Hand-over note: city parks department, visit to the depot and two parks

They need a driverless battery street sweeper that empties its own bin. Paths and yards are swept at night, and they can't staff the shift. They buy by public tender with a price ceiling of €70,000, so our works cost has to stay near €40,000. Expect 150 machines a year across this and similar tenders.

**The work**
- Sweep at least 1,400 mm wide, right up to kerbs and posts. Pick up grit, leaves and drink cans.
- Carry 100 kg or 150 litres of litter, and 150 litres of water to lay dust.
- Tip into their open containers, whose edge is 1,000 mm high.
- Run 6 hours, then recharge within 6 hours with nobody plugging it in.
- Travel at 8 km/h and climb 15% ramps fully laden.

**The site**
- Park gates are 1,500 mm clear.
- The parking bay takes 2,600 mm of length and 1,850 mm of height.
- It must turn round on a path 4,500 mm wide.
- Culvert covers limit it to 1,350 kg laden.
- It works in rain, dust and spray. Electrical units must be IP55, on 48 V, which their own electricians may service.
- People walk there at night. It must stop before it touches anyone, and stop at once if it does touch.

**What it must fit**
- Filling hoses with a G3/4 nut.
- Their stock of 4.00-8 solid wheels, five holes on a 114.3 mm circle.
- A 13-inch service screen with VESA 100 holes.

**Our side**
We are a cleaning-machine builder with a sheet-metal and welding shop. No single forming tool may cost more than €15,000, and four fitters have to finish three machines a week.

**Design reasoning**

**What one night asks of the machine**

I budget 830 kg empty. With 100 kg of litter and 170 kg of water that is 1,100 kg, but my piece-by-piece estimate is nearer 920 kg empty, so I size for 1,190 kg. On a 15% ramp the weight pulls back with 1,190 × 9.81 × 0.148 = 1,730 N, and rolling adds about 230 N. On wheels of 208 mm radius that is 410 N m. The hardest knocks are a kerb at the nose wheel, which I take as 10 kN, and a post caught by a brush while the drive pushes with all it has.

**Wide on the path, narrow at the gate**

A single roller 1,400 mm wide would be wider than the 1,200 mm frame and still couldn't reach a kerb past its own bearings. I use an 800 mm roller under the frame and four side brushes that feed it. The front pair, 514 mm across, stands out to 1,580 mm. The second pair gathers what they leave and keeps a lane of 336 mm open to the roller.

Fixed front brushes would not pass a 1,500 mm gate, so they swing in by 30 degrees. The second pair is then the widest point, at 1,365 mm.

**Brush arms that meet posts**

Each brush hangs on two parallel 225 mm links, so it keeps its 4 degree tilt while an actuator lifts it. The actuator's rod eye is slotted and a spring carries about half of the head's weight, so the brush rides on the road by itself. The front arms lead, and a spring holds them out against a rubber buffer. A post that clears the bumper folds the arm inward.

A post further in loads the arm with the whole traction: 580 N m / 0.208 m = 2.8 kN. With worn brushes let right down, the hoop that takes it is 338 mm below the spindle's collar, so the 35 mm S355 spindle sees 950 N m, or about 225 MPa of the 335 MPa yield of the 50 mm bar it is turned from. Impact at speed comes on top and is still to be worked out.

**Over the top, not up a hose**

Suction alone would need about 30 m/s in a 200 mm hose to lift cans. That is 0.94 m³/s, and at 4 kPa it takes 3.8 kW in the air alone, which would empty my battery in under four hours. The roller throws litter over its top into the bin instead, and a 500 W fan only has to draw dust through a filter. The roller needs 14 N m at 500 rpm. An 800 W motor at 2,500 rpm gives 15 N m through a 5:1 ribbed belt. The 14 is an estimate, so it must be measured before the motor is fixed. Rubber flaps close the tunnel to the road, and the middle front one lifts for cans.

**One steered point at the nose**

A steered front axle whose inner wheel reaches 45 degrees would need about 5.6 m to turn round. A tricycle with 70 degrees of lock and a 1,163 mm wheelbase needs about 4.0 m.

The nose carries two of the buyer's wheels on one central blade. Each has its own hub, so they roll opposite ways when steered at rest. On a common hub they would scrub, at roughly 250 N m. The servo, its 50:1 gearbox and a 3:1 spur stage give 150 N m, and 300 N m at peak.

The 10 kN kerb load acts 270 mm below the kingpin's lower bearing: 2.7 kN m, or 165 MPa in the 55 mm seat. Behind, a bought 3 kW axle with differential and spring brake gives 580 N m at peak against the 410 needed. Buying it whole suits the price and the four fitters.

**Getting 100 kg over the edge**

A scissor lift has no room: the bin's sloping floor passes about 30 mm from the differential. I hang the bin on two arms from a pivot 1,440 mm up at the tail, and they swing it out through 120 degrees. The tip cylinder keeps it level on the way, then turns it over.

Litter and bin, about 140 kg, can lie 1.0 m behind the pivot and need 1,370 N m, and the arms about 200 more. Two 40 mm cylinders at 8 MPa push 10 kN each, with a lever of at least 104 mm: 2,090 N m before friction. Electric actuators of that force and 370 mm stroke would sit in the bin's spray, so one hydraulic pack feeds all three cylinders. Its hand pump moves the bin without power.

The bin is stainless 304, because it stays wet. The pivots run on self-lubricating bushes, so nobody has to grease them.

**Stacked to fit the bay**

The 125 kg battery lies low on the deck and the tank stands above it. Putting the 730 mm tank behind the battery would push filter and bin back by at least 350 mm, and at 2,710 mm the machine would no longer fit the bay. The electrics share one panel ahead of both.

**Frame and shell without big tools**

The frame is 40 × 40 × 3 tube and laser-cut S235 plate, welded. It needs jigs and tube-bending formers but no press dies. Long members under the deck carry the steering head's moment back, and the front posts stand on the outer pair.

An injection mould for a 2 m panel is far above €15,000, and hand-laid glass fibre would eat the labour. The shell's large panels are therefore 4 mm ASA, thermoformed over one-sided moulds, trimmed on a router and bonded. They weigh 4.3 kg/m², where 1.5 mm steel weighs 11.8. That process wants large radii and leaning walls, so the roof's edge is R90 and its flanks lean 2 degrees. Skirts, which get kicked, are folded 1.5 mm steel. Tank and sensor arms are hollow, so they are rotationally moulded.

**Power, leads and stopping**

The battery holds 51.2 V × 280 Ah = 14.3 kWh, or 2.4 kW for six hours. Brushes, roller and fan are rated at 1.8 kW together, which leaves 0.6 kW for driving and electronics. A 3 kW wireless receiver under the nose refills it through a 50 A charge controller, in 280 / 50 = 5.6 hours.

I don't try to seal the shell, which is open underneath. I rely on sealed electrical units instead. Leads drop in lanes in front of the panel, and those for the bin take a free loop behind the lift pivot.

Four dome lidars guard the surroundings. From 10 km/h the machine needs 2.78 × 0.15 + 2.78² / 5.6 = 1.8 m to stop, so the field reaches 2 m. Down a 15% ramp the slope takes 1.45 of the 2.8 m/s² of braking, and it would need 3.3 m. Before any descent steeper than 2%, which already takes 1.9 m, the controller therefore slows it to 1.5 m/s and keeps the full 2 m field, which otherwise shrinks with speed: 1.5 × 0.15 + 1.5² / 2.7 = 1.1 m. With a fifth less braking it would still need only 1.7 m. On the level that loss takes 2.1 m from 10 km/h, past the field, so unless tests prove the 2.8, top speed must drop to 8 km/h, which takes 1.4 m. Contact strips on bumper, rails, skirts and hoops, and a pad on the receiver, open the same stop circuit. So do five stop buttons: one on each rear corner, one on each flank and one on the nose. With none on the nose or left flank, someone caught there couldn't reach one.

**Building it and getting at it**

The frame is welded and coated first. Steering, axle, roller and brushes go in mostly from below, then the bin with its arms from behind. Battery, tank and electrics follow, and the finished shell is lowered over them.

The battery is behind a side hatch. The filter slides out rearward once the bin is up, with a prop on a lift cylinder's rod. Roller strips slide out to the left with the machine on its wheels. The screen stands behind the front hatch.

**Against the brief**

- Sweeping width: met, 1,580 mm, and the brushes are the outermost parts, so they reach kerbs and posts. Picking up grit, leaves and cans: to be tested.
- Gate: met, 1,365 mm. With 68 mm a side the fields beside it are muted, so it creeps through at 0.05 m/s. The field ahead stays on, narrowed to the machine's width, or it would touch someone in the gateway before stopping.
- Bay: met, about 2,360 mm long with the brushes drawn in, and 1,640 mm high.
- Turning: met, about 4.0 m.
- Laden mass: met, about 1,190 kg, though that is 90 kg over my own budget.
- Litter and water: met, 100 kg of litter, and room for about 170 litres each of litter and water.
- Container: met, the open door dips to about 1,130 mm. The rising bin sweeps over 1.1 m behind the tail, so the machine lifts first and then backs up. Rear fields that accept the container, and stability with the bin out, are to be tested.
- Speed: met on the level, 10 km/h. Missed down slopes steeper than 2%, where the controller holds it to 1.5 m/s, or 5.4 km/h. For 8 km/h down 15% the field must reach over 2.2 m, or the buyer must accept less. Ramp: met for short ramps, 410 of 580 N m at peak. The axle's lasting rating is 200 N m, so how long a ramp it can climb is to be tested; the buyer must name the longest.
- Six hours' work: to be tested, and short on paper. At 8 km/h rolling takes 230 N × 2.2 m/s = 0.5 kW and the 12 V units about 0.2 kW, over the 0.6 kW left. The sweeping motors must draw less than rated, or the battery must grow. Recharge: to be tested, since 5.6 hours leaves little for the slow end of the charge.
- 48 V: met by the battery and main drives; smaller units run on 24 and 12 V through converters, which the buyer has yet to agree. IP55: met by the battery, controllers, servo and sweeping motors. Others, such as the axle, water pump, headlights and switches, carry no rating; they and our own circuit board, under a foam-sealed cover, are to be tested.
- Stopping before a touch, and on touch: to be tested, braking above all. Stopping at once on touch is missed at speed: from 10 km/h it rolls on 1.8 m after a strip trips. It must creep near people, since no bumper that yields as far would fit the bay. The second brushes have no hoops and would rely on the fields alone, so a flat strip lies low on the skirt beside each, in the same stop circuit. Like the hoops' strips it feels a leg once the bristles give, here by 78 mm. At 604 mm from the middle it stays within the bumper's 629 mm, clear of passing posts.
- Hose, wheels and screen: met, with a G3/4 male inlet, five wheel fixings on 114.3 mm and a 13-inch VESA 100 screen.
- Works cost and tool prices: not costed. The bought axle, thermoformed shell and welded frame serve them. Three machines a week with four fitters: to be tested.

Weak spots still open: the receiver stands ahead of the bumper, with only its pad in front, and needs a metal-free guard. A full-power strike on a hoop can bend the brush mount behind its gearbox, so its 5 mm plate must be stiffened there.

design.py (build123d, millimetres) builds the pieces and their assembly, and ends with product, the parts list, where each made piece names the folder of its shop programs. Part 1 of 8:

FILE: design.py
"""Driverless street sweeper with four side brushes, a roller and a bin that it lifts and tips itself.

x runs rearward from the nose, -y is the machine's left, z is up."""

import math
from functools import cache

from build123d import *


# ---- Shell
SKIN, SEAM, BOND, LAP, SQUEEZE = 4, 3, 0.2, 0.05, 0.2  # wall, open panel gap, glue lines of butts and laps, overlap of soft fillers
SILL_Z = 563
ROOF_LINE = [(54, 800), (77, 936), (120, 1146), (168, 1252), (225, 1328), (302, 1395), (417, 1461), (580, 1512), (780, 1542), (1050, 1566), (1500, 1589), (2220, 1599)]
ROOF_HALF, ROOF_FOOT, ROOF_LEAN, SCREEN_LEAN = 587, 866, 2, 10
BOW_SPAN, NOSE_BOW, TAIL_BOW = 600, 30, 25  # how far nose, roof and tail fall away at 600 from the middle
ROOF_EDGE_R, ROOF_TAIL_R, ROOF_TAIL, TAIL_LEAN = 90, 35, 2186, 3
WAIST = [(96, 866), (140, 888), (290, 950), (450, 1013), (800, 1135), (1210, 1245), (1685, 1337), (1950, 1376), (2100, 1392)]
BODY_HALF, BODY_TAIL, BELLY_Z, BELLY_R = 614, 2176, 930, 4900
BODY_NOSE, CHIN_R, NOSE_R, TAIL_R = 8, 3000, 118, 45
FLANGE_NOSE, FLANGE_H, WAIST_R = 70, 30, 8
SHOULDER_H, SHOULDER_NOSE, SHOULDER_SIDE, SHOULDER_TAIL = 170, 82, 68, 30
NOSE_SEAM_X, NOSE_TOP = 160, 916  # the nose is formed apart from the sides and bonded to them
ROOF_SEAM_X, GATE_HALF = 312, 450
ROOF_SEAM_Y, TAIL_SEAM_X = 385, 2108  # the roof is formed in six panels, bonded along these lines
FRONT_HATCH_Z, FRONT_HATCH_R = (936, 1146), 18
SIDE_HATCHES = {"battery": ((520, 1160), (SILL_Z - 20, 888)), "control": ((1338, 1632), (721, 985)), "water": ((1733, 1935), (1091, 1247))}
HATCH_R, LOCK_AT, KEYHOLE_AT, KEYHOLE = 10, (1590, 851), (1923, 1160), 5
LOUVRE_X, LOUVRE_Z, LOUVRE_LENGTH, LOUVRE_W, LOUVRE_PITCH, LOUVRES = 970, 1281, 104, 8, 14.5, 9
LOUVRE_BLADE, LOUVRE_RISE = 9, 6  # a raised blade overhangs each slot
BREATHER_X, BREATHER_Z, BREATHER_LENGTH = 692, 1158, 280
ARM_SLOT_Y, ARM_SLOT_TOP, HEADER_Z = (286, 432), 1515, 1268  # wide enough for the arm and the hoses beside it
LAMP_Y, LAMP_Z, LAMP_FLOOR, LAMP_RECESS, LAMP_SEAT, LAMP_HOLE, LAMP_SCREW_R = 408, 650, 38, 164, 134, 92, 54
SONAR_Y, SONAR_Z, SONAR_HOLE = (261, 500), 594, 20
MARKER_AT, SIDE_CAMERA_AT, FRONT_CAMERA_Z, CONE_CAMERA_Z = (240, 654), (1178, 1462), 1186, 1502
DIMPLE = (58, 40, 6)  # round the front and side cameras: mouth, floor, depth
ANTENNA_X, RADIO_X, ANTENNA_Y = 1172, 1318, 435
STEM_D, STEM_HOLE = 22, 22.5  # M22 x 1.5 panel fittings
TAIL_Y, TAIL_LAMP_Z, TAIL_SONAR_Z, WARNING_Y, WARNING_Z = 500, 1000, 680, 180, 1340
TAIL_STOP_Z, SIDE_STOP_AT, NOSE_STOP_Z = 1150, (340, 1100), 690  # stop buttons: on both rear corners, outside the bin's path, on both flanks and on the nose
BOW_X, BOW_LEG, BOW_BEND, BOW_PAD, BOW_SQUEEZE, TAPE = (1080, 1450, 1800), 190, 75, (330, 22), 3, (50, 2)  # under the roof
CLEAT, CLEAT_ROOF_X, CLEAT_BROW_Z, CLEAT_NOSE_Z = (64, 24, 2), (560, 900, 1550, 1950), (1270,), (600, 710)
HINGE_DEPTH, HINGE_BACK, HINGE_W = 10, 38, 80
LEDGE_T, LEDGE_OUT, LEDGE_IN, KEY_RELIEF = 3, 15, 8, (5, 34)  # the rebate behind each opening, from the hatch's edge; its relief for the key latch
HATCH_SEAL, HATCH_SQUEEZE = 2.5, 0.6  # a strip on the ledge fills the gap so high, and the hatch's edge presses into it
CAM_RAMP = (4.5, 1.5)  # run and rise of the lead-in on the locks' cams
RIB_T, RIB_H, FRONT_RIB, FRONT_RIB_Z, BATTERY_RIB, BATTERY_RIB_Z = 6, 22, 730, (974, 1068), 600, 590  # behind the three wide hatches
LATCH_Z, LATCH_CASE, LATCH_BOLT, LATCH_DEPTH, LATCH_REACH, LATCH_STROKE, KEEPER_EDGE = 655, (17, 77), 10, 13, 19, 10, 12  # from the hatch's edge and inner face
SILL_X, SILL_Y, SILL_LENGTH, SILL_H, SILL_ACCESS = (430, 1240, 1560, 2015), 576, 70, 46, 12
SILL_MOUNT = (20, 15)  # rubber; the shell grows 2.5 each way against the rail over 40 K
POD_AT, POD_ANGLE, POD_TIP, POD_ROOT, POD_LENGTH, POD_WALL, POD_HOLE, DOME_X = (-36, 632, 1187), 40, (98, 80), (132, 114), 340, 4, 14, 58
POD_DROP = 7  # of the root's middle: the arm's top is nearly level, and its belly falls
DOME_D, DOME_H, DOME_FLANGE, DOME_STUB = 45, 26, (64, 3), 18
DOME_SCREW_R, DOME_SCREW_ANGLES, DOME_RING, DOME_GROOVE, TAIL_DOME_Z = 27, (90, 225, 315), (30, 2), (2.6, 1.5), 840  # uneven, so that it fits one way only; O-ring and its groove; the rear pair
LIDAR_X, CONE_TOP, CONE_FOOT, CONE_TOP_R, CONE_SLOPE, CONE_WALL, CONE_BLEND = 607, 1590, 1436, 68, 43, 3, 16
LIDAR_SCREW, LIDAR_PLUG, LIDAR_HOLE = 33, 38, 20
BOX_BACK, BOX_FACE, BOX_PAD, BOX_WALL = 20, -54, -66, 3
PAD_LEAD, PAD_LEAD_Z = 8, 460  # the hole for the contact pad's lead
BOX_RIM, BOX_FRONT, BOX_PANEL = (180, 168, 518), (150, 185, 512), (134, 228, 498)  # half width, bottom, top; the rim is drawn in a little to clear the stowed brushes

# ---- Chassis
NUT_HOLE, NUT_LENGTH = {4: 6, 5: 7, 6: 9, 8: 11}, {4: 10, 5: 11, 6: 13, 8: 15}  # rivet nuts, in every wall that is thinner than its screw
TUBE, TUBE_WALL, TUBE_R = 40, 3, 4
RAIL_Y, RAIL_Z, RAIL_FRONT, RAIL_END, RAIL_BEND = 580, 542, 42, 2076, 120
RAIL_LOW, RAIL_TOP, RAIL_IN, RAIL_OUT = RAIL_Z - TUBE / 2, RAIL_Z + TUBE / 2, RAIL_Y - TUBE / 2, RAIL_Y + TUBE / 2
CROSS_X, DECK_T, DECK_END, DECK_HALF = (362, 524, 766, 1035), 4, 1200, 556
DECK_Z = RAIL_TOP + DECK_T
NOSE_PLATE_X, NOSE_PLATE_HALF, NOSE_PLATE_T = (336, 544), 396, 10
NOSE_PLATE_Z = RAIL_LOW - NOSE_PLATE_T
WALL_Y, WALL_T, WALL_FOOT, WALL_TOP = 422, 6, 105, 662
WALL_OUT = WALL_Y + WALL_T
POST_Y, POST_X, POST_TOP, TIE_X = WALL_OUT + TUBE / 2, (LIDAR_X, 1400, 2056), 1360, 1955
LONG_Y = (200, POST_Y)  # long members under the deck: they carry the steering head's moment back, and the front posts stand on the outer pair
BEAM_Z, BEARER_X, BRACE_Z = 860, (720, 1005, 1290), (1080, 1320)
SKIRT_T, SKIRT_Z, APRON_Z, SKIRT_SEAM_X, ARCH_R = 1.5, (191, 520), 447, (278, 1327), 228
APRON_KNEE_X, APRON_TOE_Z, SKIRT_TOE_X = 171, 250, 319
SKIRT_POST_X, SKIRT_SCREW_Z, APRON_SCREW_X, APRON_SCREW_Z = (1347, 1964), (202, 305, 408, 511), (254, 296), (392, 496)
SKIRT_FLANGE_Z, SKIRT_HEM, SKIRT_STAY_X = (250, 460), 14, (410, 745)
STAY_TUBE, STAY_WALL, SHELL_STAY_X, SHELL_STAY_END = 25, 2.5, (860, 1450), 545
BUMPER_D, BUMPER_WALL, BUMPER_X, BUMPER_BEND, BUMPER_END, BUMPER_SCREW_X, BUMPER_TAB_Y, TAB_T = 25, 2.5, -8, 135, 196, 180, 281, 4
EDGE_T, EDGE_W, EDGE_X, EDGE_LEAD_X, HOOP_EDGE = 4, 30, (210, 2070), 235, 140  # contact strips on bumper, rails and hoops; they open the stop circuit
SKIRT_EDGE_X, SKIRT_EDGE_Z, SKIRT_LEAD_X = (420, 890), 212, 470  # and on the skirts, where the second brushes stand out; the lead clears the sill's screw

# ---- Wheels and steering
WHEEL_R, TYRE_W, FRONT_X, FRONT_Y, REAR_X, REAR_Y = 208, 104, 452, 70, 1615, 548
STUD_CIRCLE, STUDS, WHEEL_DISC = 114.3, 5, (-3, 2)  # 5 x M12 on 114.3
AXLE_SEAT_Z, AXLE_SEAT_T, AXLE_BOLT_X, AXLE_BOLT_Y = 243, 12, 52, (444, 472)
BLADE_T, BLADE_W, BLADE_TOP, CROWN_D, STUB_D, AXLE_TAP = 25, (84, 108), 436, 124, 40, 28
HUB_Y, HUB_D, HUB_FLANGE, WHEEL_RACE = (26, 97), 78, (146, 12), (30, 62, 16)  # on two bearings 6206
HEAD_Z, HEAD_D, HEAD_FOOT, HEAD_FLANGE, HEAD_CIRCLE = (466, 590), 100, 120, (164, 16), 142
TAPER, FOOT_TAPER, BEARING_PRESS = (40, 80, 19.75), (55, 100, 22.75), 0.03
SEAL_D, SEAL_H, GEAR_SEAT, GEAR_HUB, GEAR_TOP, KINGPIN_TOP = 70, 10, 35, 52, 635, 647
KINGPIN_THREAD, KINGPIN_NECK = 30, GEAR_TOP - 4.5  # M30 x 1.5 for a KMK6 nut
MODULE, GEAR_TEETH, PINION_TEETH, GEAR_W, BACKLASH = 3, 60, 20, 20, 0.15
PINION_X = FRONT_X - MODULE * (GEAR_TEETH + PINION_TEETH) / 2
BRIDGE_X, BRIDGE_HALF, BRIDGE_Z, BRIDGE_T, BRIDGE_SCREW_X, BRIDGE_SCREW_Y = (276, 570), 112, 665, 5, (300, 425, 554), 140
BASE_T, CASE_HOLE, DOWEL, DOWELS, NIPPLE_AT = 10, 8, (6, 14), [(360, -BRIDGE_SCREW_Y), (480, BRIDGE_SCREW_Y)], (400, 30)  # the gear case floats on its screws and centres on the kingpin's housing
BRIDGE_FOOT, BRIDGE_TOE = DECK_Z + BASE_T, BRIDGE_SCREW_Y + 15
SERVO_PILOT, SERVO_SCREW, ANGLE_SCREW = 70, 35, 24

# ---- Side brushes: u runs from the swing axis out to the brush
SWING_AT, SWING_ANGLE, BRUSH_U = (410, 331), 38, 330  # far enough back that the motor stays behind the apron, and that a post which clears the bumper turns the arm inward
SWING_GIVE, SWING_RANGE, SWING_TRAVEL = 2.5, 40, 30
SECOND_AT, SECOND_ANGLE, SECOND_DROP = (655, 425), 70, 17  # the second pair hangs lower
BRUSH_Z, BRUSH_TILT, BRUSH_R, DISC_R, DISC_Z, DISC_TOP = 57, 4, 257, 138, 122, 146
BRUSH_SCREW_R, HUB_SEAT, SHAFT_D = 36, 134, 20
MOUNT_Z, MOUNT_T, MOUNT_HALF, GEARBOX, GEARBOX_SCREW, MOTOR_U, MOTOR_D, MOTOR_TOP = 160, 5, 61, (96, 72), 36, -18, 82, 384  # the motor stands inboard of the output shaft
HOOP_Z, HOOP_R, HOOP_D, HOOP_BEND, NOZZLE_U, NOZZLE_H = 184, 128, 14, 22, 80, 14
CHANNEL, CHANNEL_PIN, CHANNEL_R = (50, 38, 5), 24, 7.5  # folded from plate
LINK, LINK_TUBE, LINK_WALL, LINK_SEAT, LINK_END, LINK_Z, HANGER_U = 225, 30, 3, 14, 14, (248, 318), 5  # upper link and pins
LINK_RISE, LINK_DROP, LINK_STOP = 10, 21, 10.5  # degrees: right up, the brushes clear the road by 78 and 61; right down, they are worn out; the hanger's plate stops a bounce
LINK_SEAL = (13.5, 24, 6)  # a felt ring, stretched over each end of a link's bush and pressed to 5
LIFT_SLOT, LONG_SLOT, SWING_SLACK = 16, 30, 6  # in the actuators' rod eyes: a brush floats 44, the roller 54, and a front arm folds in 14 degrees or gives outward by its slack
REEL, REEL_GROOVE = (16, 20), (12.5, 14, 4)  # a spring's loop lies in the groove: diameter, middle, width
LIFT_SPRING, SWING_SPRING = (2.5, 19, 180, 1.4, 42), (3.5, 26, 200, 2.6, 85)  # wire, outside diameter, free length between the pins, N/mm, initial tension in N
LIFT_PIN_Z, HANGER_FOOT, HANGER_PLATE_TOP, FORK_TOP = (450, 358), 232, 405, 374
LEVER_Z, LEVER_T, LEVER_R, LEVER_ANGLE, SWING_ANCHOR = 468, 10, 100, 101, (666, LONG_Y[0])
LEVER_HALF, HOOK_R, SPRING_ANCHOR = 16, 105, (725, LONG_Y[1])
SWING_STOP_R, SWING_STOP, SWING_BUFFER, BUFFER_STUD = 68, 30, (30, 15), 20
SWING_D, SWING_FLANGE, SWING_SCREW, SWING_TOP, BOSS_H = 52, (96, 11), 26, 580, 19
SPINDLE_D, SPINDLE_SEAT, SPINDLE_COLLAR, SPINDLE_TAP = 35, 41, 50, 34
PIVOT_D, BUSH_D, SMALL_PIN, PRESS = 25, 32, 10, 0.04  # every bush is self-lubricating, and captive between its neighbours; its bore is drawn as it is after pressing

# ---- Roller
ROLLER_X, ROLLER_Z, ROLLER_D, ROLLER_LENGTH, ROLLER_SCREW_Y = 1150, 245, 360, 800, (-300, 0, 300)
CORE_D, CORE_WALL, CORE_END, CORE_WEB, ROWS, KEEPER_R = 180, 15, 10, 24, 8, 70
DOVETAIL = (78, 86, 8, 6)  # radii and half widths of a strip's foot and neck
CRADLE_X, CRADLE_Y, CRADLE_T, CRADLE_SEAT, CRADLE_DROP, CRADLE_TUBE, CRADLE_TUBE_AT = 870, 439, 8, 22, 25, 30, (859, 182)  # a new brush touches at 13.5 degrees, and at 25 one whose 90 mm bristles are worn to 37
CRADLE_OUT = CRADLE_Y + CRADLE_T
SHAFT_WAY, SHAFT_LOW = (1107, 1168), 112  # the slot in wall, flap and strip in which the roller's shaft sinks
DRIVE_AT, DRIVE_SCREW, HORN_Z, ROLLER_ANCHOR, BEARING_BOLT, BEARING_STUD = (840, 410), 36, 400, (1170, 420), 49.5, 40  # UCFL205
PULLEY_D, DRIVE_PULLEY_D, BELT_Y, BELT_T, BELT_TAKE_UP = 160, 32, (471, 489), 3, 10
RIBS, RIB_PITCH, RIB_ANGLE, RIB_DEPTH, RIB_FLOOR = 8, 2.34, 40, 2.1, 0.5  # ISO 9982 section PJ
GUARD_R, GUARD_H, GUARD_WALL, GUARD_GAP, GUARD_DRAFT, GUARD_SCREW = (96, 66), 70, 3, 1, 5, (115, 220)
TUNNEL_X, TUNNEL_T, TUNNEL_R, TUNNEL_KNEE, MOUTH_X, MOUTH_Z, MOUTH_HALF = (932, 1345), 3, 220, 424, 1409, (432, 585), 322
FUNNEL_X, FUNNEL_FOOT = 1180, [(1365, 370), (1290, 378), (1230, 420), (1180, 432)]  # its lower edge follows the ramp and clears the roller
FLAP_T, FLAP_X, FLAP_Z, STRIP_Z, STRIP_T = 4, (892, 1352), (8, 144), (106, 144), 2
FLAP_SCREWS = [(908, 116), (908, 134), (975, 125), (1268, 125), (1338, 116), (1338, 134)]
CROSS_FLAP_Y, CORNER_FLAP_Y = (-380, -130, 130, 380), (242, 380)
LITTER_HALF, LITTER_PIVOT, LITTER_LEVER, LITTER_RANGE, LITTER_ANCHOR = 200, (915, 138), 34, 70, (914, 396)  # open, the flap's lip is 83 above the road
LITTER_BAR, LITTER_BAR_T, LITTER_CLAMP_Z, LITTER_SCREW_Y, LITTER_LUG_Y, LUG_T, LITTER_BORE = (926, 140), 5, (96, 118), (-135, -45, 45, 135), 182, 8, 12

# ---- Bin and its lift
BIN_FLOOR, BIN_TOP, BIN_HALF, BIN_T, BIN_SIDE_T = [(1422, 424), (1466, 424), (1770, 254), (2149, 254)], 652, 337, 2, 3
BIN_OUT = BIN_HALF + BIN_SIDE_T
DOOR_AT, DOOR_TUBE, DOOR_GAP, DOOR_RANGE, DOOR_HEAD, DOOR_SCREW, DOOR_DRIVE_Y = (1454, 620), (50, 1.5), 2, (-88, 80), 12, 16, -140  # in to sweep, plumb to lift, out to dump
GLAND_AXIS, GLAND_SPOUT = 11, 20  # the door motor's lead leaves flat along the bin's side, under the passing lift arm
DUST_PORT, GRILLE_SLOT, GRILLE_PITCH, GRILLE = ((1500, 1840), 260), (100, 14), (114, 34), (3, 15)
LIFT_AT, TIP_AT, LIFT_RANGE, TIP_RANGE, PIVOT_PLATE_T, LIFT_PIN = (2056, 1440), (1790, 540), 120, 120, 15, 70
ARM_Y, ARM_T, ARM_R, ARM_FLANGE, LUG_R, RAM_PIN, RAM_SEAT = 375, 20, (40, 34), 17.5, 24, 20, 23
BOSS_D, BOSS_COLLAR = 44, (56, 14.5)
ARM_MID = ARM_Y + ARM_T / 2
RAM_FOOT, RAM_LUG, TIP_LUG, TIP_CRANK = (1466, 1030), (200, 62), (385, -75), (1888, 625)  # lugs: down the arm, ahead of it
GATE_X, GATE_Z, GATE_TUBE_Z, GATE_SCREW_Y = 2150, (668, 1241), (1118, 1222), (-300, 0, 300)
GATE_EDGE, GATE_LAP, GATE_EDGE_T = 14, 10, 12  # its contact strip: overhang, lap, thickness
ARM_EDGE, ARM_EDGE_AT, BIN_EDGE, BIN_EDGE_Z, CHIN_EDGE_Z = (ARM_T, 630), 590, (24, 660), 290, 386  # contact strips: on each arm's leading edge, so far down it, and on the bin's tail and chin
CHIN_Z, CHIN_GAP = (374, 410), 56  # the chin's foot, and the notch in which it passes over the differential
PROP, PROP_Z, PROP_STUD, PROP_HOLE, PROP_STUD_LENGTH = (36, 30, 350), 600, 120, 17, 48

# ---- Air, water and power
SHELF_T, SHELF_END, SHELF_HALF = 3, 1905, 358
SHELF_Z = WALL_TOP + SHELF_T
FILTER_X, FILTER, FILTER_ENDS, FILTER_CLAMP = 1670, (370, 560, 186), (-210, 218), (175, 270)
FILTER_SEAL, FILTER_SEAT, FILTER_PLAY, CLAMP_LENGTH = (20, 6), 4, 2, 100  # the gasket's width and thickness; four screws, run home, press it to 4; the rim's play under its guides
FILTER_RIM, LID_SCREWS, LID_T, GASKET_T = (22, 5), [(side * 303, z) for side in (-1, 1) for z in (60, 230)], 2, 2
HOOD, HOOD_T, HOOD_SCREW, FAN_SCREW = (440, 640, 290), 3, (180, 344), 105
TANK_X, TANK, TANK_WALL, TANK_R, TANK_HOLE = 1005, (730, 830, 310), 5, 40, 24
STRAP_X, STRAP_W, STRAP_T, STRAP_SINK = (-150, 150), 40, 3, 10
TANK_Z = BEAM_Z + TUBE / 2
TANK_PORTS = {"outlet": ((-215, 330, 0), (0, 0, -1)), "inlet": ((270, -300, TANK[2]), (0, 0, 1)), "drain": ((60, 330, 0), (0, 0, -1)), "level": ((0, 0, TANK[2]), (0, 0, 1))}
OVERFLOW_AT, OVERFLOW_HOLE, OVERFLOW_BORE, OVERFLOW_H = (270, 300, TANK[2]), 46, 32, 26  # 30 l/min leaves with 0.01 bar
BATTERY_AT, BATTERY, BATTERY_SCREW, BATTERY_POLES = (870, -130), (400, 700, 255), (216, 270), (-200, -250, -150)
PACK_AT, PACK_SCREW, PUMP_AT, PUMP_SCREW = (890, 400), (90, 92), (250, 420), (45, 52)
VALVE_AT, VALVE_SCREW, VALVE_PORTS, VALVE_H = (230, 280), 58, (-10, 4, 18, 32), 48
PANEL_X, PANEL_T, PANEL_Z, PANEL_SCREW_Z = POST_X[0] - TUBE / 2, 3, (690, 1350), (710, 1020, 1330)
DEVICES = {  # y, z, width, height, depth
    "Traction controller": (-310, 800, 190, 140, 70), "Contactor": (-365, 1000, 135, 160, 65), "Fuse box": (-200, 990, 170, 100, 55), "Charge controller": (-310, 1210, 190, 150, 70),
    "Servo drive": (-90, 830, 120, 90, 45), "Brush driver": (110, 830, 190, 120, 55), "Roller and fan driver": (325, 830, 160, 120, 55),
    "Converter 24 V": (-10, 1010, 120, 80, 45), "Converter 12 V": (-105, 1210, 120, 80, 40), "Computer": (110, 1240, 220, 150, 75), "Router": (335, 1255, 130, 100, 40), "Vehicle controller": (345, 1060, 130, 110, 40)}
SOCKET, SOCKET_PITCH = 20, 24  # one keyed, sealed socket for each lead
SOCKETS = {"Traction controller": 8, "Contactor": 25, "Fuse box": 14, "Charge controller": 5, "Servo drive": 4, "Brush driver": 17, "Roller and fan driver": 8,
           "Converter 24 V": 2, "Converter 12 V": 5, "Computer": 11, "Router": 8, "Vehicle controller": 10}
BOARD_AT, BOARD, BOARD_T, BOARD_SCREW, STANDOFF_H, BOARD_COVER = (170, 1040), (130, 116), 1.6, (60, 53), 12, (156, 136, 42)
PLUG_X, PLUG_PITCH, PLUG_H, BOARD_LEAD = (58, 47), 9, 6.5, 5  # two staggered rows of plugs at each end
PLUG_NAMES = {-1: ["supply", "headlight 1", "headlight 2", "pump", "valve", "marker 1", "marker 2", "tail lamp 1", "tail lamp 2", "button"],
              1: ["CAN in", "CAN out", *[f"sonar {k}" for k in range(1, 7)], "level", "stop"]}
BOARD_PLUGS = {name: (end * PLUG_X[k % 2], (4.5 - k) * PLUG_PITCH) for end, names in PLUG_NAMES.items() for k, name in enumerate(names)}
SCREEN_AT, SCREEN, SCREEN_SCREW, STAND_X, STAND_HALF, STAND_SCREW = (196, 1040), (330, 190, 34), 50, (162, 268), 120, ((226, 254), 90)  # VESA 100
CONTROL_X, CONTROL_Z, CONTROLS = (1380, 1625), (735, 975), {"Isolator": (1480, 800), "Charge socket": (1480, 910), "Power button": (1575, 800), "Battery gauge": (1575, 910),
                                                             "Release knob": (1535, 858)}
FILL_AT, CABLE_HOLE, SHAKER_LEAD, SHAKER_HOLE = (1835, 1130), 50, (-150, -200), 12.5
G_THREAD, FILL_END, FILL_THREAD, FILL_BORE = 26.4, 56, 14, 18  # G3/4
FRONT_HOLE, MIDDLE_HOLE, ROLLER_HOLE = (235, 165), (606, 145), (940, 255)
DECK_HOLES = [*[(x, side * y) for x, y in (FRONT_HOLE, MIDDLE_HOLE) for side in (-1, 1)], ROLLER_HOLE]


# ---------------------------------------------------------------- Features

BASE = (Align.CENTER, Align.CENTER, Align.MIN)
CUT = Mode.SUBTRACT
UP, DOWN, FORE, AFT, LEFT, RIGHT = (0, 0, 1), (0, 0, -1), (-1, 0, 0), (1, 0, 0), (0, -1, 0), (0, 1, 0)
SIDES = (-1, 1)
CLEAR = {3: 3.4, 4: 4.5, 5: 5.5, 6: 6.6, 8: 9, 10: 11, 12: 13.5}


def sin(a):
    return math.sin(math.radians(a))


def cos(a):
    return math.cos(math.radians(a))


def tan(a):
    return math.tan(math.radians(a))


def circle_of(d, count, first=0):
    return [(d / 2 * cos(first + 360 * k / count), d / 2 * sin(first + 360 * k / count)) for k in range(count)]


def corners(x, y):
    return [(i * x, j * y) for i in SIDES for j in SIDES]


def upright(y):
    """The x-z plane at y; it faces left."""
    return Plane.XZ.offset(-y)


def outline(points, plane=Plane.XY):
    """A polygon; a third number rounds that corner."""
    with BuildSketch(plane) as shape:
        with BuildLine():
            Polyline(*[p[:2] for p in points], close=True)
        make_face()
        for p in points:
            if len(p) > 2 and p[2]:
                fillet(shape.vertices().sort_by_distance((p[0], p[1], 0))[0], p[2])
    return shape.sketch


def rounded(xs, ys, r, plane=Plane.XY):
    return outline([(xs[0], ys[0], r), (xs[1], ys[0], r), (xs[1], ys[1], r), (xs[0], ys[1], r)], plane)


def folded(path, t, r, plane=Plane.XY):
    """Section of a bent sheet whose one face follows path; its thickness lies to the left. A third number is that bend's own inside radius."""
    ways = [(Vector(b[:2]) - Vector(a[:2])).normalized() for a, b in zip(path, path[1:])]
    near, far = [], []
    for p, a, b in zip(path, [ways[0], *ways], [*ways, ways[-1]]):
        turn, inside = a.cross(b).Z, p[2] if len(p) > 2 else r
        across = Vector(p[:2]) + Vector(-a.Y - b.Y, a.X + b.X) * (t / (1 + a.dot(b)))
        bent = abs(turn) > 1e-6
        near.append((*p[:2], bent * (inside + t * (turn > 0))))
        far.append((across.X, across.Y, bent * (inside + t * (turn < 0))))
    return outline(near + far[::-1], plane)


def wrapped(to, big, small, plane):
    """The outline round a big radius at the origin and a small one at to."""
    lean, way = math.degrees(math.acos((big - small) / to.length)), to.normalized()
    with BuildSketch(plane) as loop:
        with BuildLine():
            a = ThreePointArc(*[way.rotate(Axis.Z, turn) * big for turn in (lean, 180, -lean)])
            b = ThreePointArc(*[to + way.rotate(Axis.Z, turn) * small for turn in (-lean, 0, lean)])
            Line(a @ 1, b @ 0)
            Line(b @ 1, a @ 0)
        make_face()
    return loop.sketch


def block(xs, ys, zs, mode=Mode.ADD):
    with Locations((sum(xs) / 2, sum(ys) / 2, sum(zs) / 2)):
        Box(abs(xs[1] - xs[0]), abs(ys[1] - ys[0]), abs(zs[1] - zs[0]), mode=mode)


def rods(d, spots, way, length, mode=Mode.ADD):
    with Locations(*[Plane(spot, z_dir=way) for spot in spots]):
        Cylinder(d / 2, length, align=BASE, mode=mode)


def holes(d, spots, way, depth):
    """A hole at a thread's own diameter is tapped."""
    rods(d, spots, way, depth, CUT)


def pierce(d, planes, depth=12):
    with Locations(*planes):
        Cylinder(d / 2, 2 * depth, mode=CUT)


def at_height(points, z):
    return [(x, y, z) for x, y in points]


def at_side(points, y):
    return [(x, y, z) for x, z in points]


def turned(profile, mode=Mode.ADD):
    """A profile of (diameter, z) corners, revolved about z."""
    revolve(outline([(p[0] / 2, *p[1:]) for p in profile], Plane.XZ), Axis.Z, mode=mode)


def tube_section(plane, size=TUBE, wall=TUBE_WALL):
    with BuildSketch(plane) as section:
        RectangleRounded(size, size, TUBE_R)
        RectangleRounded(size - 2 * wall, size - 2 * wall, TUBE_R - wall, mode=CUT)
    return section.sketch


def key_slot(d, w, depth, zs):
    """Keyway in a hub, DIN 6885."""
    block((0, d / 2 + depth), (-w / 2, w / 2), zs, CUT)


def mirrored(piece):
    with BuildPart() as other:
        add(mirror(piece, Plane.XZ, mode=Mode.PRIVATE))
    return other.part


def facing(spot, way, x_dir=None):
    """A place whose z axis points along way."""
    return Plane(spot, x_dir=x_dir, z_dir=way).location


def other_side(plane):
    return Plane((plane.origin.X, -plane.origin.Y, plane.origin.Z), x_dir=(-plane.x_dir.X, plane.x_dir.Y, -plane.x_dir.Z), z_dir=(plane.z_dir.X, -plane.z_dir.Y, plane.z_dir.Z))


# ---------------------------------------------------------------- Shell: outer forms

@cache
def roof_body(inset=0):
    """The black canopy as a solid, inset from its outer face."""
    line = Edge.make_spline([Vector(p) for p in ROOF_LINE])
    stations = [(k / 26) ** 1.4 for k in range(27)]
    marks = [(line @ s, (line % s).rotate(Axis.Z, -90)) for s in stations]
    tail = Plane((ROOF_TAIL - inset, 0, ROOF_FOOT), x_dir=(cos(TAIL_LEAN), 0, sin(TAIL_LEAN)), z_dir=(-sin(TAIL_LEAN), 0, cos(TAIL_LEAN)))
    with BuildPart() as roof:
        for y, drop in ((-BOW_SPAN, NOSE_BOW), (0, 0), (BOW_SPAN, NOSE_BOW)):
            with BuildSketch(upright(y)):
                with BuildLine():
                    top = Edge.make_spline([spot + inward * (drop + inset) for spot, inward in marks], parameters=stations)
                    add(top)
                    Polyline(top @ 1, ((top @ 1).X, 700), ((top @ 0).X, 700), top @ 0)
                make_face()
        loft()
        flanks = [(side * (ROOF_HALF - inset - (z - ROOF_FOOT) * tan(ROOF_LEAN)), z) for side, z in ((-1, 820), (1, 820), (1, 1700), (-1, 1700))]
        extrude(outline(flanks, Plane.YZ), 2300, dir=AFT, mode=Mode.INTERSECT)
        fillet([edge for edge in roof.edges() if edge.length > 2200], ROOF_EDGE_R - inset)
        with BuildSketch(tail):
            with BuildLine():
                ThreePointArc((-TAIL_BOW, -BOW_SPAN), (0, 0), (-TAIL_BOW, BOW_SPAN))
                Polyline((-TAIL_BOW, BOW_SPAN), (200, BOW_SPAN), (200, -BOW_SPAN), (-TAIL_BOW, -BOW_SPAN))
            make_face()
        extrude(amount=900, both=True, mode=CUT)
        fillet([edge for edge in roof.faces().sort_by(Axis.X)[-1].edges() if edge.center().Z > 830], ROOF_TAIL_R - inset)
    return roof.part


@cache
def waist_curve():
    """The line on which the black and the grey panels meet, nearly level at both ends."""
    return Edge.make_spline([Vector(p) for p in WAIST], tangents=[Vector(1, 0.15), Vector(1, 0.08)])


@cache
def waist_points():
    return [waist_curve().position_at(k / 400, PositionMode.PARAMETER) for k in range(401)]


def waist(x):
    points = waist_points()
    x = min(max(x, points[0].X), points[-1].X - 1e-6)
    a, b = next(pair for pair in zip(points, points[1:]) if pair[1].X > x)
    return a.Y + (b.Y - a.Y) * (x - a.X) / (b.X - a.X)


def below_waist(rise=0):
    (front, low), (back, high) = WAIST[0], WAIST[-1]
    with BuildSketch(Plane.XZ) as region:
        with BuildLine():
            add(waist_curve().moved(Pos(0, rise)))
            Polyline((back, high + rise), (2300, high + rise), (2300, 400), (-100, 400), (-100, low + rise), (front, low + rise))
        make_face()
    return region.sketch


def plan(nose, half, tail, nose_r, tail_r):
    """The body seen from above: bowed at both ends, with round corners."""
    front, back = nose + NOSE_BOW * (half / BOW_SPAN) ** 2, tail - TAIL_BOW * (half / BOW_SPAN) ** 2
    with BuildSketch() as shape:
        with BuildLine():
            ThreePointArc((front, half), (nose, 0), (front, -half))
            Line((front, -half), (back, -half))
            ThreePointArc((back, -half), (tail, 0), (back, half))
            Line((back, half), (front, half))
        make_face()
        fillet(shape.vertices().group_by(Axis.X)[0], nose_r)
        fillet(shape.vertices().group_by(Axis.X)[-1], tail_r)
    return shape.sketch


def ring(size, inset, height):
    """A plan, inset and lifted to height(x) of its outer face, its sides leaning in as the roof's do."""
    nose, half, tail, nose_r, tail_r = size
    wires = [plan(nose + less, half - less, tail - less, nose_r - less, tail_r - less).face().outer_wire() for less in (0, inset)]
    lean, edges = tan(ROOF_LEAN) / (ROOF_HALF - SKIN - LAP - inset), []
    for outer, edge in zip(*[wire.order_edges() for wire in wires]):
        count = 14 if edge.length > 1500 else 6
        points = [(edge @ (k / count), height((outer @ (k / count)).X)) for k in range(count + 1)]
        edges.append(Edge.make_spline([Vector(p.X, p.Y * (1 - (z - ROOF_FOOT) * lean), z) for p, z in points], parameters=list(range(count + 1))))
    return Wire(edges)


def belly(z):
    return (z - BELLY_Z) ** 2 / (2 * BELLY_R)


@cache
def tub_body(inset=0):
    """The grey body as a solid: a barrel, a sloping shoulder, and a flange that stands inside the roof."""
    half, top = ROOF_HALF - SKIN - LAP, 1480
    tail = ROOF_TAIL - (WAIST[-1][1] - ROOF_FOOT) * tan(TAIL_LEAN) - SKIN - 2
    nose, nose_r, sink = FLANGE_NOSE + 2 * BOND - LAP, ROOF_EDGE_R + 3 + BOND, 2 + inset / 5
    wide = (nose - SHOULDER_NOSE, half + SHOULDER_SIDE, tail + SHOULDER_TAIL, nose_r + 60, ROOF_TAIL_R + 25)
    rings = [ring(wide, inset, lambda x: 500),
             ring(wide, inset, lambda x: waist(x + SHOULDER_SIDE / 3) - sink - SHOULDER_H),
             ring((nose, half, tail, nose_r, ROOF_TAIL_R), inset, lambda x: waist(x) - sink),
             ring((nose + (top - ROOF_FOOT) * tan(SCREEN_LEAN), half, tail - (top - WAIST[-1][1]) * tan(TAIL_LEAN), nose_r, ROOF_TAIL_R), inset, lambda x: top)]
    with BuildPart() as shoulder:
        add(Solid.make_loft(rings, ruled=True))
        fillet([edge for edge in shoulder.edges() if all(rings[2].distance_to(edge @ s) < 0.01 for s in (0.2, 0.8))], WAIST_R + inset)
    with BuildPart() as tub:
        for z in (540, 750, 960, 1170, 1380, 1440):
            chin = (min(z, 960) - SILL_Z) ** 2 / (2 * CHIN_R) + max(z - 960, 0) * (960 - SILL_Z) / CHIN_R
            with BuildSketch(Plane.XY.offset(z)):
                add(plan(BODY_NOSE + chin + inset, BODY_HALF - belly(z) - inset, BODY_TAIL - belly(z) - inset, NOSE_R - inset, TAIL_R - inset))
        loft()
        add(shoulder.part, mode=Mode.INTERSECT)
    return tub.part


@cache
def nose_body(inset=0):
    """The front of the grey body, with the headlights' recesses."""
    with BuildPart() as nose:
        add(tub_body(inset))
        block((-50, NOSE_SEAM_X + 30), (-700, 700), (500, 1000), Mode.INTERSECT)
        flare, depth = (LAMP_RECESS - LAMP_SEAT) / 2 / 17, 40
        seat = LAMP_SEAT / 2 + inset * (math.hypot(1, flare) - flare)
        with Locations(*[Plane((LAMP_FLOOR + inset, side * LAMP_Y, LAMP_Z), z_dir=FORE) for side in SIDES]):
            Cone(seat, seat + flare * depth, depth, align=BASE, mode=CUT)
        fillet([edge for face in nose.faces().filter_by(GeomType.CONE) for edge in face.edges() if edge.geom_type == GeomType.BSPLINE], 8 - inset)
    return nose.part


def shell_of(body, xs, ys, zs):
    """The wall of a body inside a box."""
    with BuildPart() as wall:
        block(xs, ys, zs)
        add(body(0), mode=Mode.INTERSECT)
        add(body(SKIN), mode=CUT)
    return wall.part


@cache
def skin_plane(body, spot, way, inset=0):
    """The tangent plane where a line leaves a body; its x axis is level, or runs rearward on the roof."""
    hit, normal = max(body(inset).find_intersection_points(Axis(spot, way)), key=lambda found: found[0].dot(Vector(way)))
    return Plane(hit, x_dir=Vector(RIGHT if way == UP else UP).cross(normal), z_dir=normal)


def under_skin(body, plane, marks, seated=False):
    """The plane inside a panel on which a flat piece with these four corners touches it; seated, the piece tilts to lie on all four."""
    hits = [max((hit for hit, _ in body(SKIN).find_intersection_points(Axis(plane.from_local_coords(mark), plane.z_dir))), key=plane.z_dir.dot) for mark in marks]
    if seated:
        normal = (hits[3] - hits[0]).cross(hits[1] - hits[2]).normalized()
        plane = Plane(plane.origin, x_dir=plane.y_dir.cross(normal), z_dir=normal)
    return plane.offset(min(plane.to_local_coords(hit).Z for hit in hits) - 0.02)


def on_left(body, spot):
    return skin_plane(body, (spot[0], 0, spot[1]), LEFT)


def on_front(body, y, z):
    return skin_plane(body, (LIDAR_X, y, z), FORE)


def on_tail(body, y, z):
    return skin_plane(body, (LIDAR_X, y, z), AFT)


def on_top(x, y):
    return skin_plane(roof_body, (x, y, 1000), UP)


def camera_planes():
    left = on_left(roof_body, SIDE_CAMERA_AT)
    return [on_front(roof_body, 0, FRONT_CAMERA_Z), left, other_side(left)]


def camera_seats():
    return [plane.offset(-DIMPLE[2]) for plane in camera_planes()]


@cache
def dimpled_body(inset=0):
    """The canopy with the cameras' dimples."""
    mouth, floor, depth = DIMPLE
    flare, reach = (mouth - floor) / 2 / depth, 3 * depth
    seat = floor / 2 + inset * (math.hypot(1, flare) - flare)
    with BuildPart() as roof:
        add(roof_body(inset))
        with Locations(*[plane.offset(-inset) for plane in camera_seats()]):
            Cone(seat, seat + flare * reach, reach, align=BASE, mode=CUT)
    return roof.part


SCREEN_NORMAL = (-cos(SCREEN_LEAN), 0, sin(SCREEN_LEAN))


def front_hatch_plane():
    return Plane(on_front(roof_body, 0, FRONT_HATCH_Z[0]).origin, x_dir=LEFT, z_dir=SCREEN_NORMAL)


def front_hatch_outline(gap=0, closed=False):
    """Square to the panel at its lower edge, and open at the top unless closed."""
    half, r, height = ROOF_SEAM_Y - SEAM + gap, FRONT_HATCH_R + gap, FRONT_HATCH_Z[1] - FRONT_HATCH_Z[0]
    top = (height / cos(SCREEN_LEAN) + gap, SKIN) if closed else (height + 30, 0)
    return outline([(-half, -gap, r), (half, -gap, r), (half, *top), (-half, *top)], front_hatch_plane())


def hatch_outline(name, gap=0):
    xs, zs = SIDE_HATCHES[name]
    return rounded((xs[0] - gap, xs[1] + gap), (zs[0] - gap, zs[1] + gap), HATCH_R + gap, Plane.XZ)


def vent_slots():
    with BuildSketch(Plane.XZ) as slots:
        with Locations(*[(LOUVRE_X, LOUVRE_Z + k * LOUVRE_PITCH) for k in range(LOUVRES)]):
            SlotOverall(LOUVRE_LENGTH, LOUVRE_W)
        with Locations((BREATHER_X, BREATHER_Z)):
            SlotOverall(BREATHER_LENGTH, LOUVRE_W)
    return slots.sketch


def arm_slot(side):
    """Where a lift arm swings out through the tail."""
    (near, far), low = ARM_SLOT_Y, HEADER_Z - 60
    return outline([(side * y, *z) for y, *z in ((near, low), (near, ARM_SLOT_TOP, 12), (far, ARM_SLOT_TOP, 12), (far, WAIST[-1][1]), (700, WAIST[-1][1]), (700, low))], Plane.YZ)


def cone_radius(z):
    return CONE_TOP_R + (CONE_TOP - z) * tan(CONE_SLOPE)


@cache
def cone_foot(angle, depth):
    """The radius at which the lidar cone passes this depth under the roof."""
    r = cone_radius(1500)
    for _ in range(7):
        r = cone_radius(roof_height(r, angle) - depth)
    return r


def roof_height(r, angle):
    return on_top(round(LIDAR_X + r * cos(angle), 1), round(r * sin(angle), 1)).origin.Z


def cone_ring(section):
    """A closed curve round the lidar cone, through the radius and height that section gives for each angle."""
    points = [Vector(LIDAR_X + r * cos(angle), r * sin(angle), z) for angle in range(0, 181, 20) for r, z in [section(angle)]]
    return Wire(Edge.make_spline(points + [Vector(p.X, -p.Y, p.Z) for p in points[-2:0:-1]], periodic=True, parameters=list(range(19))))


def cone_opening():
    """The roof's opening, which follows the lidar cone."""
    return Face(cone_ring(lambda angle: (cone_foot(angle, SKIN + 1) + 1.5, 0)))


def pod_plane():
    """The left sensor arm's axis, from its tip to the roof."""
    return Plane((POD_AT[0], -POD_AT[1], POD_AT[2]), x_dir=(cos(POD_ANGLE), sin(POD_ANGLE), 0), z_dir=UP)


def pod_root(across, up):
    start = pod_plane().from_local_coords((0, across, up))
    return skin_plane(roof_body, tuple(start), tuple(-pod_plane().x_dir))


def pod_screws():
    return [pod_root(-24, 22), pod_root(24, 22), pod_root(0, -32)]


def lamp_screws():
    return [(LAMP_FLOOR + SKIN, side * LAMP_Y + y, LAMP_Z + z) for side in SIDES for y, z in circle_of(2 * LAMP_SCREW_R, 3, 90)]


def dome_screws():
    return [(DOME_SCREW_R * cos(angle), DOME_SCREW_R * sin(angle)) for angle in DOME_SCREW_ANGLES]


def dome_holes(plane):
    """Diameter and places: for a dome sensor's plug and its three rivet nuts."""
    return [(SONAR_HOLE, [plane]), (NUT_HOLE[4], [Plane(plane.location * Pos(*screw)) for screw in dome_screws()])]


def tail_dome():
    return on_tail(tub_body, -TAIL_Y, TAIL_DOME_Z)


def front_sonars():
    return [on_front(tub_body, side * y, SONAR_Z) for side in SIDES for y in SONAR_Y]


def nose_stop():
    return on_front(tub_body, 0, NOSE_STOP_Z)


# ---------------------------------------------------------------- Shell: panels, thermoformed and trimmed

@cache
def roof_side():
    with BuildPart() as panel:
        add(shell_of(dimpled_body, (0, TAIL_SEAM_X), (-700, -ROOF_SEAM_Y), (ROOF_FOOT, 1700)))
        extrude(below_waist(), 700, dir=LEFT, mode=CUT)
        extrude(vent_slots(), 700, dir=LEFT, mode=CUT)
        pierce(STEM_HOLE, [camera_seats()[1], on_top(ANTENNA_X, -ANTENNA_Y), side_stop()])
        pierce(CLEAR[5], pod_screws())
        pierce(POD_HOLE, [pod_root(0, 0)])
    return panel.part


def make_left_roof_side():
    with BuildPart() as panel:
        add(roof_side())
        pierce(STEM_HOLE, [on_top(RADIO_X, -ANTENNA_Y)])
    return panel.part


def side_stop():
    return on_left(roof_body, SIDE_STOP_AT)


def make_right_roof_side():
    return mirrored(roof_side())


def header_fittings():
    return [on_tail(roof_body, y, WARNING_Z) for y in (-WARNING_Y, WARNING_Y, 0)]


def make_roof_top():
    with BuildPart() as panel:
        add(shell_of(roof_body, (ROOF_SEAM_X, TAIL_SEAM_X), (SEAM - ROOF_SEAM_Y, ROOF_SEAM_Y - SEAM), (HEADER_Z, 1700)))
        extrude(cone_opening(), 1700, dir=UP, mode=CUT)
    return panel.part


def make_roof_tail():
    with BuildPart() as panel:
        add(shell_of(roof_body, (TAIL_SEAM_X + BOND - 0.02, 2300), (-700, 700), (HEADER_Z, 1700)))
        for side in SIDES:
            extrude(arm_slot(side).moved(Pos(X=2000)), 300, dir=AFT, mode=CUT)
        pierce(STEM_HOLE, header_fittings())  # warning lamps and rear camera
    return panel.part


def make_brow():
    with BuildPart() as panel:
        add(shell_of(dimpled_body, (0, ROOF_SEAM_X - SEAM), (BOND - ROOF_SEAM_Y, ROOF_SEAM_Y - BOND), (FRONT_HATCH_Z[1] + SEAM, 1700)))
        pierce(STEM_HOLE, camera_seats()[:1])
    return panel.part


def make_cowl():
    with BuildPart() as panel:
        add(shell_of(roof_body, (0, ROOF_SEAM_X), (BOND - ROOF_SEAM_Y, ROOF_SEAM_Y - BOND), (ROOF_FOOT, FRONT_HATCH_Z[0] + FRONT_HATCH_R / 2)))
        extrude(front_hatch_outline(SEAM), 80, both=True, mode=CUT)
    return panel.part


def make_front_hatch():
    with BuildPart() as hatch:
        add(shell_of(roof_body, (0, ROOF_SEAM_X), (-ROOF_SEAM_Y, ROOF_SEAM_Y), (ROOF_FOOT, FRONT_HATCH_Z[1])))
        extrude(front_hatch_outline(), 80, both=True, mode=Mode.INTERSECT)
    return hatch.part


def make_nose():
    with BuildPart() as panel:
        add(shell_of(nose_body, (-50, NOSE_SEAM_X - BOND), (-700, 700), (SILL_Z, NOSE_TOP)))
        holes(LAMP_HOLE, [(0, side * LAMP_Y, LAMP_Z) for side in SIDES], AFT, 60)
        holes(CLEAR[4], lamp_screws(), FORE, SKIN)
        pierce(SONAR_HOLE, front_sonars())
        pierce(STEM_HOLE, [nose_stop()])
    return panel.part


def side_fittings():
    return on_left(tub_body, MARKER_AT), *[on_tail(tub_body, -TAIL_Y, z) for z in (TAIL_SONAR_Z, TAIL_LAMP_Z, TAIL_STOP_Z)]


@cache
def side_wall():
    return shell_of(tub_body, (NOSE_SEAM_X + BOND, 2300), (-700, -GATE_HALF), (SILL_Z, WAIST[-1][1] + FLANGE_H))


@cache
def side_panel():
    marker, sonar, lamp, stop = side_fittings()
    with BuildPart() as panel:
        add(side_wall())
        extrude(below_waist(FLANGE_H), 700, dir=LEFT, mode=Mode.INTERSECT)
        pierce(SONAR_HOLE, [marker, sonar])
        pierce(STEM_HOLE, [lamp, stop])
        for d, planes in dome_holes(tail_dome()):
            pierce(d, planes)
    return panel.part


def make_left_side_panel():
    with BuildPart() as panel:
        add(side_panel())
        for name in SIDE_HATCHES:
            extrude(hatch_outline(name, SEAM), 700, dir=LEFT, mode=CUT)
    return panel.part


def make_right_side_panel():
    with BuildPart() as panel:  # its hatch gives onto the power pack
        add(mirrored(side_panel()))
        extrude(hatch_outline("battery", SEAM), 700, dir=RIGHT, mode=CUT)
    return panel.part


def side_hatch(name):
    with BuildPart() as hatch:
        extrude(hatch_outline(name), 700, dir=LEFT)
        add(side_wall(), mode=Mode.INTERSECT)
        if name == "control":
            pierce(STEM_HOLE, [on_left(tub_body, LOCK_AT)])
        if name == "water":
            pierce(KEYHOLE, [on_left(tub_body, KEYHOLE_AT)])
    return hatch.part


def make_battery_hatch():
    return side_hatch("battery")


def make_control_hatch():
    return side_hatch("control")


def make_water_hatch():
    return side_hatch("water")


def camera_relief(less=0):
    """Where the front ledge passes under the camera's dimple."""
    plane = front_hatch_plane()
    with BuildSketch(plane) as relief:
        with Locations((0, plane.to_local_coords(camera_planes()[0].origin).Y)):
            Circle(DIMPLE[0] / 2 + SKIN - less)
    return relief.sketch


def make_front_ledge():
    half, (low, top) = ROOF_SEAM_Y - SEAM + LEDGE_OUT, FRONT_HATCH_Z
    with BuildPart() as ledge:  # bonded behind brow, cowl and roof sides; the hatch shuts on it
        block((0, ROOF_SEAM_X), (-half, half), (low - LEDGE_OUT - SEAM, top + LEDGE_OUT))
        for opening in (front_hatch_outline(-LEDGE_IN, True), camera_relief()):
            extrude(opening, 80, both=True, mode=CUT)
        add(roof_body(SKIN + BOND / 2), mode=Mode.INTERSECT)
        add(roof_body(SKIN + BOND / 2 + LEDGE_T), mode=CUT)
    return ledge.part

def make_front_seal():
    def opening(gap):
        with BuildPart() as room:
            extrude(front_hatch_outline(gap), 80, both=True)
            split(bisect_by=Plane.XY.offset(FRONT_HATCH_Z[1] + gap), keep=Keep.BOTTOM)
        return room.part
    with BuildPart() as seal:
        add(opening(SEAM))
        add([opening(-HATCH_SQUEEZE), roof_body(SKIN + BOND / 2)], mode=CUT)
        add(roof_body(SKIN - HATCH_SEAL), mode=Mode.INTERSECT)
    return seal.part


def flank_layer(sketch, inset, t):
    """What lies inside a sketch, of a layer under the left flank's barrel."""
    with BuildPart() as layer:
        with BuildSketch(Plane.YZ):
            with Locations((BELLY_R - BODY_HALF, BELLY_Z)):
                Circle(BELLY_R - inset)
                Circle(BELLY_R - inset - t, mode=CUT)
        extrude(amount=BODY_TAIL)
        extrude(sketch, 700, dir=LEFT, mode=Mode.INTERSECT)
        split(bisect_by=Plane.XY.offset(SILL_Z))
    return layer.part


def ledge_corners(name):
    """Its window and its rim; the battery's ledge is an arch on the sill, all in one outline."""
    (front, back), (low, top) = SIDE_HATCHES[name]
    window, rim = [[(front - gap, low - gap, r), (front - gap, top + gap, r), (back + gap, top + gap, r), (back + gap, low - gap, r)] for gap in (-LEDGE_IN, LEDGE_OUT) for r in [HATCH_R + gap]]
    if name == "water":
        (depth, half), x, z = KEY_RELIEF, back - LEDGE_IN, KEYHOLE_AT[1]
        window[3:3] = [(x, z + half + depth, 2), (x + depth, z + half, 2), (x + depth, z - half, 2), (x, z - half - depth, 2)]
        rim[1:2] = [(front - LEDGE_OUT, top + SEAM, 20), (front + 60, top + LEDGE_OUT, 20)]  # under the shoulder's crease
    return [window, rim] if low > SILL_Z else [[(x, z, r) if z > SILL_Z else (x, SILL_Z, 0) for x, z, r in rim + window[::-1]]]


def side_ledge(name):
    *windows, rim = [outline(points, Plane.XZ) for points in ledge_corners(name)]
    return flank_layer(rim - windows, SKIN + BOND / 2, LEDGE_T)  # bonded behind the side panel; the hatch shuts on it


def make_battery_ledge():
    return side_ledge("battery")


def make_control_ledge():
    return side_ledge("control")


def make_water_ledge():
    return side_ledge("water")


def side_seal(name):
    return flank_layer(hatch_outline(name, SEAM) - hatch_outline(name, -HATCH_SQUEEZE), SKIN - HATCH_SEAL, HATCH_SEAL + BOND / 2)


def make_battery_seal():
    return side_seal("battery")


def make_control_seal():
    return side_seal("control")


def make_water_seal():
    return side_seal("water")


def make_front_rib():
    """Bonded on edge behind the hatch, and cut to its bow."""
    half = FRONT_RIB / 2
    bow = NOSE_BOW * (half / BOW_SPAN) ** 2
    with BuildPart() as rib:
        with BuildSketch(Plane.XZ):
            with BuildLine():
                for z in (0, -RIB_H):
                    ThreePointArc((-half, z - bow), (0, z), (half, z - bow))
                for side in SIDES:
                    Line((side * half, -bow), (side * half, -bow - RIB_H))
            make_face()
        extrude(amount=RIB_T / 2, both=True)
    return rib.part


def make_battery_rib():
    with BuildPart() as rib:  # stiffens the hatch's lower edge between its latches
        extrude(rounded((-BATTERY_RIB / 2, BATTERY_RIB / 2), (-RIB_H, 0), 0, Plane.XZ), RIB_T / 2, both=True)
    return rib.part


def make_louvre_blade():
    with BuildPart() as blade:  # cut from sheet and bonded on
        with BuildSketch():
            SlotOverall(LOUVRE_LENGTH + SKIN, LOUVRE_BLADE)
        extrude(amount=SKIN)
    return blade.part


@cache
def cone_body(inset=0):
    shrink = inset / cos(CONE_SLOPE)
    with BuildPart() as cone:
        foot, top = CONE_FOOT - 20, CONE_TOP - inset
        turned([(0, foot), (2 * (cone_radius(foot) - shrink), foot), (2 * (cone_radius(top) - shrink), top, 8 - inset), (0, top)])
    return cone.part


def cone_camera():
    return Plane((-cone_radius(CONE_CAMERA_Z), 0, CONE_CAMERA_Z), x_dir=LEFT, z_dir=(-cos(CONE_SLOPE), 0, sin(CONE_SLOPE)))


def lidar_screws():
    return circle_of(2 * LIDAR_SCREW * math.sqrt(2), 4, 45)


def make_lidar_cone():
    with BuildPart() as cone:
        add(cone_body())
        add(cone_body(CONE_WALL), mode=CUT)
        split(bisect_by=Plane.XY.offset(CONE_FOOT))
        holes(CLEAR[5], at_height(lidar_screws(), CONE_TOP), DOWN, CONE_WALL)
        holes(LIDAR_HOLE, [(-LIDAR_PLUG, 0, CONE_TOP)], DOWN, CONE_WALL)
        pierce(STEM_HOLE, [cone_camera()])
    return cone.part


def make_roof_sealant():
    with BuildPart() as bead:  # fills the roof's open seams to 1 below their edges
        side, front = ROOF_SEAM_Y + SQUEEZE, ROOF_SEAM_X + SQUEEZE
        width = SEAM + 2 * SQUEEZE
        block((front - width, TAIL_SEAM_X), (-side, side), (HEADER_Z, 1700))
        block((front, TAIL_SEAM_X), (width - side, side - width), (HEADER_Z, 1700), CUT)
        add(roof_body(1), mode=Mode.INTERSECT)
        add(roof_body(SKIN), mode=CUT)
    return bead.part


def make_tail_tape():
    width, t = TAPE
    with BuildPart() as tape:  # laps the tail's seam from inside
        block((TAIL_SEAM_X - 0.7 * width, TAIL_SEAM_X + 0.3 * width), (-POST_Y, POST_Y), (ARM_SLOT_TOP + 10, 1700))
        add(roof_body(SKIN), mode=Mode.INTERSECT)
        add(roof_body(SKIN + t), mode=CUT)
    return tape.part


def make_cone_seal():
    """Blends the lidar cone into the roof: a fillet strip glued round the opening, into which the cone presses 0.8."""
    def section(out, up):
        return lambda angle: (r := cone_foot(angle, 0) + out, (roof_height(r, angle) if out > 0 else CONE_TOP - (r - CONE_TOP_R) / tan(CONE_SLOPE)) + up)
    toe, lip = section(CONE_BLEND, 1), section(-CONE_BLEND * sin(CONE_SLOPE), 1)
    rings = [lambda angle: (toe(angle)[0], CONE_FOOT - 30), toe, section(1, 4), lip, lambda angle: (CONE_TOP_R / 2, CONE_TOP - 20)]
    with BuildPart() as seal:
        add(Solid.make_loft([cone_ring(ring) for ring in rings], ruled=True))
        add([roof_body(SQUEEZE), cone_body(0.8).moved(Pos(X=LIDAR_X))], mode=CUT)
    return seal.part


def pod_body(inset, length):
    with BuildPart() as pod:
        for x in (inset, length):
            w, h = (tip + (root - tip) * x / POD_LENGTH - 2 * inset for tip, root in zip(POD_TIP, POD_ROOT))
            with BuildSketch(Plane.YZ.offset(x)):
                with Locations((0, -POD_DROP * x / POD_LENGTH)):
                    RectangleRounded(w, h, 17 - inset)
        loft()
        fillet(pod.faces().sort_by(Axis.X)[0].edges(), 14 - inset)
    return pod.part
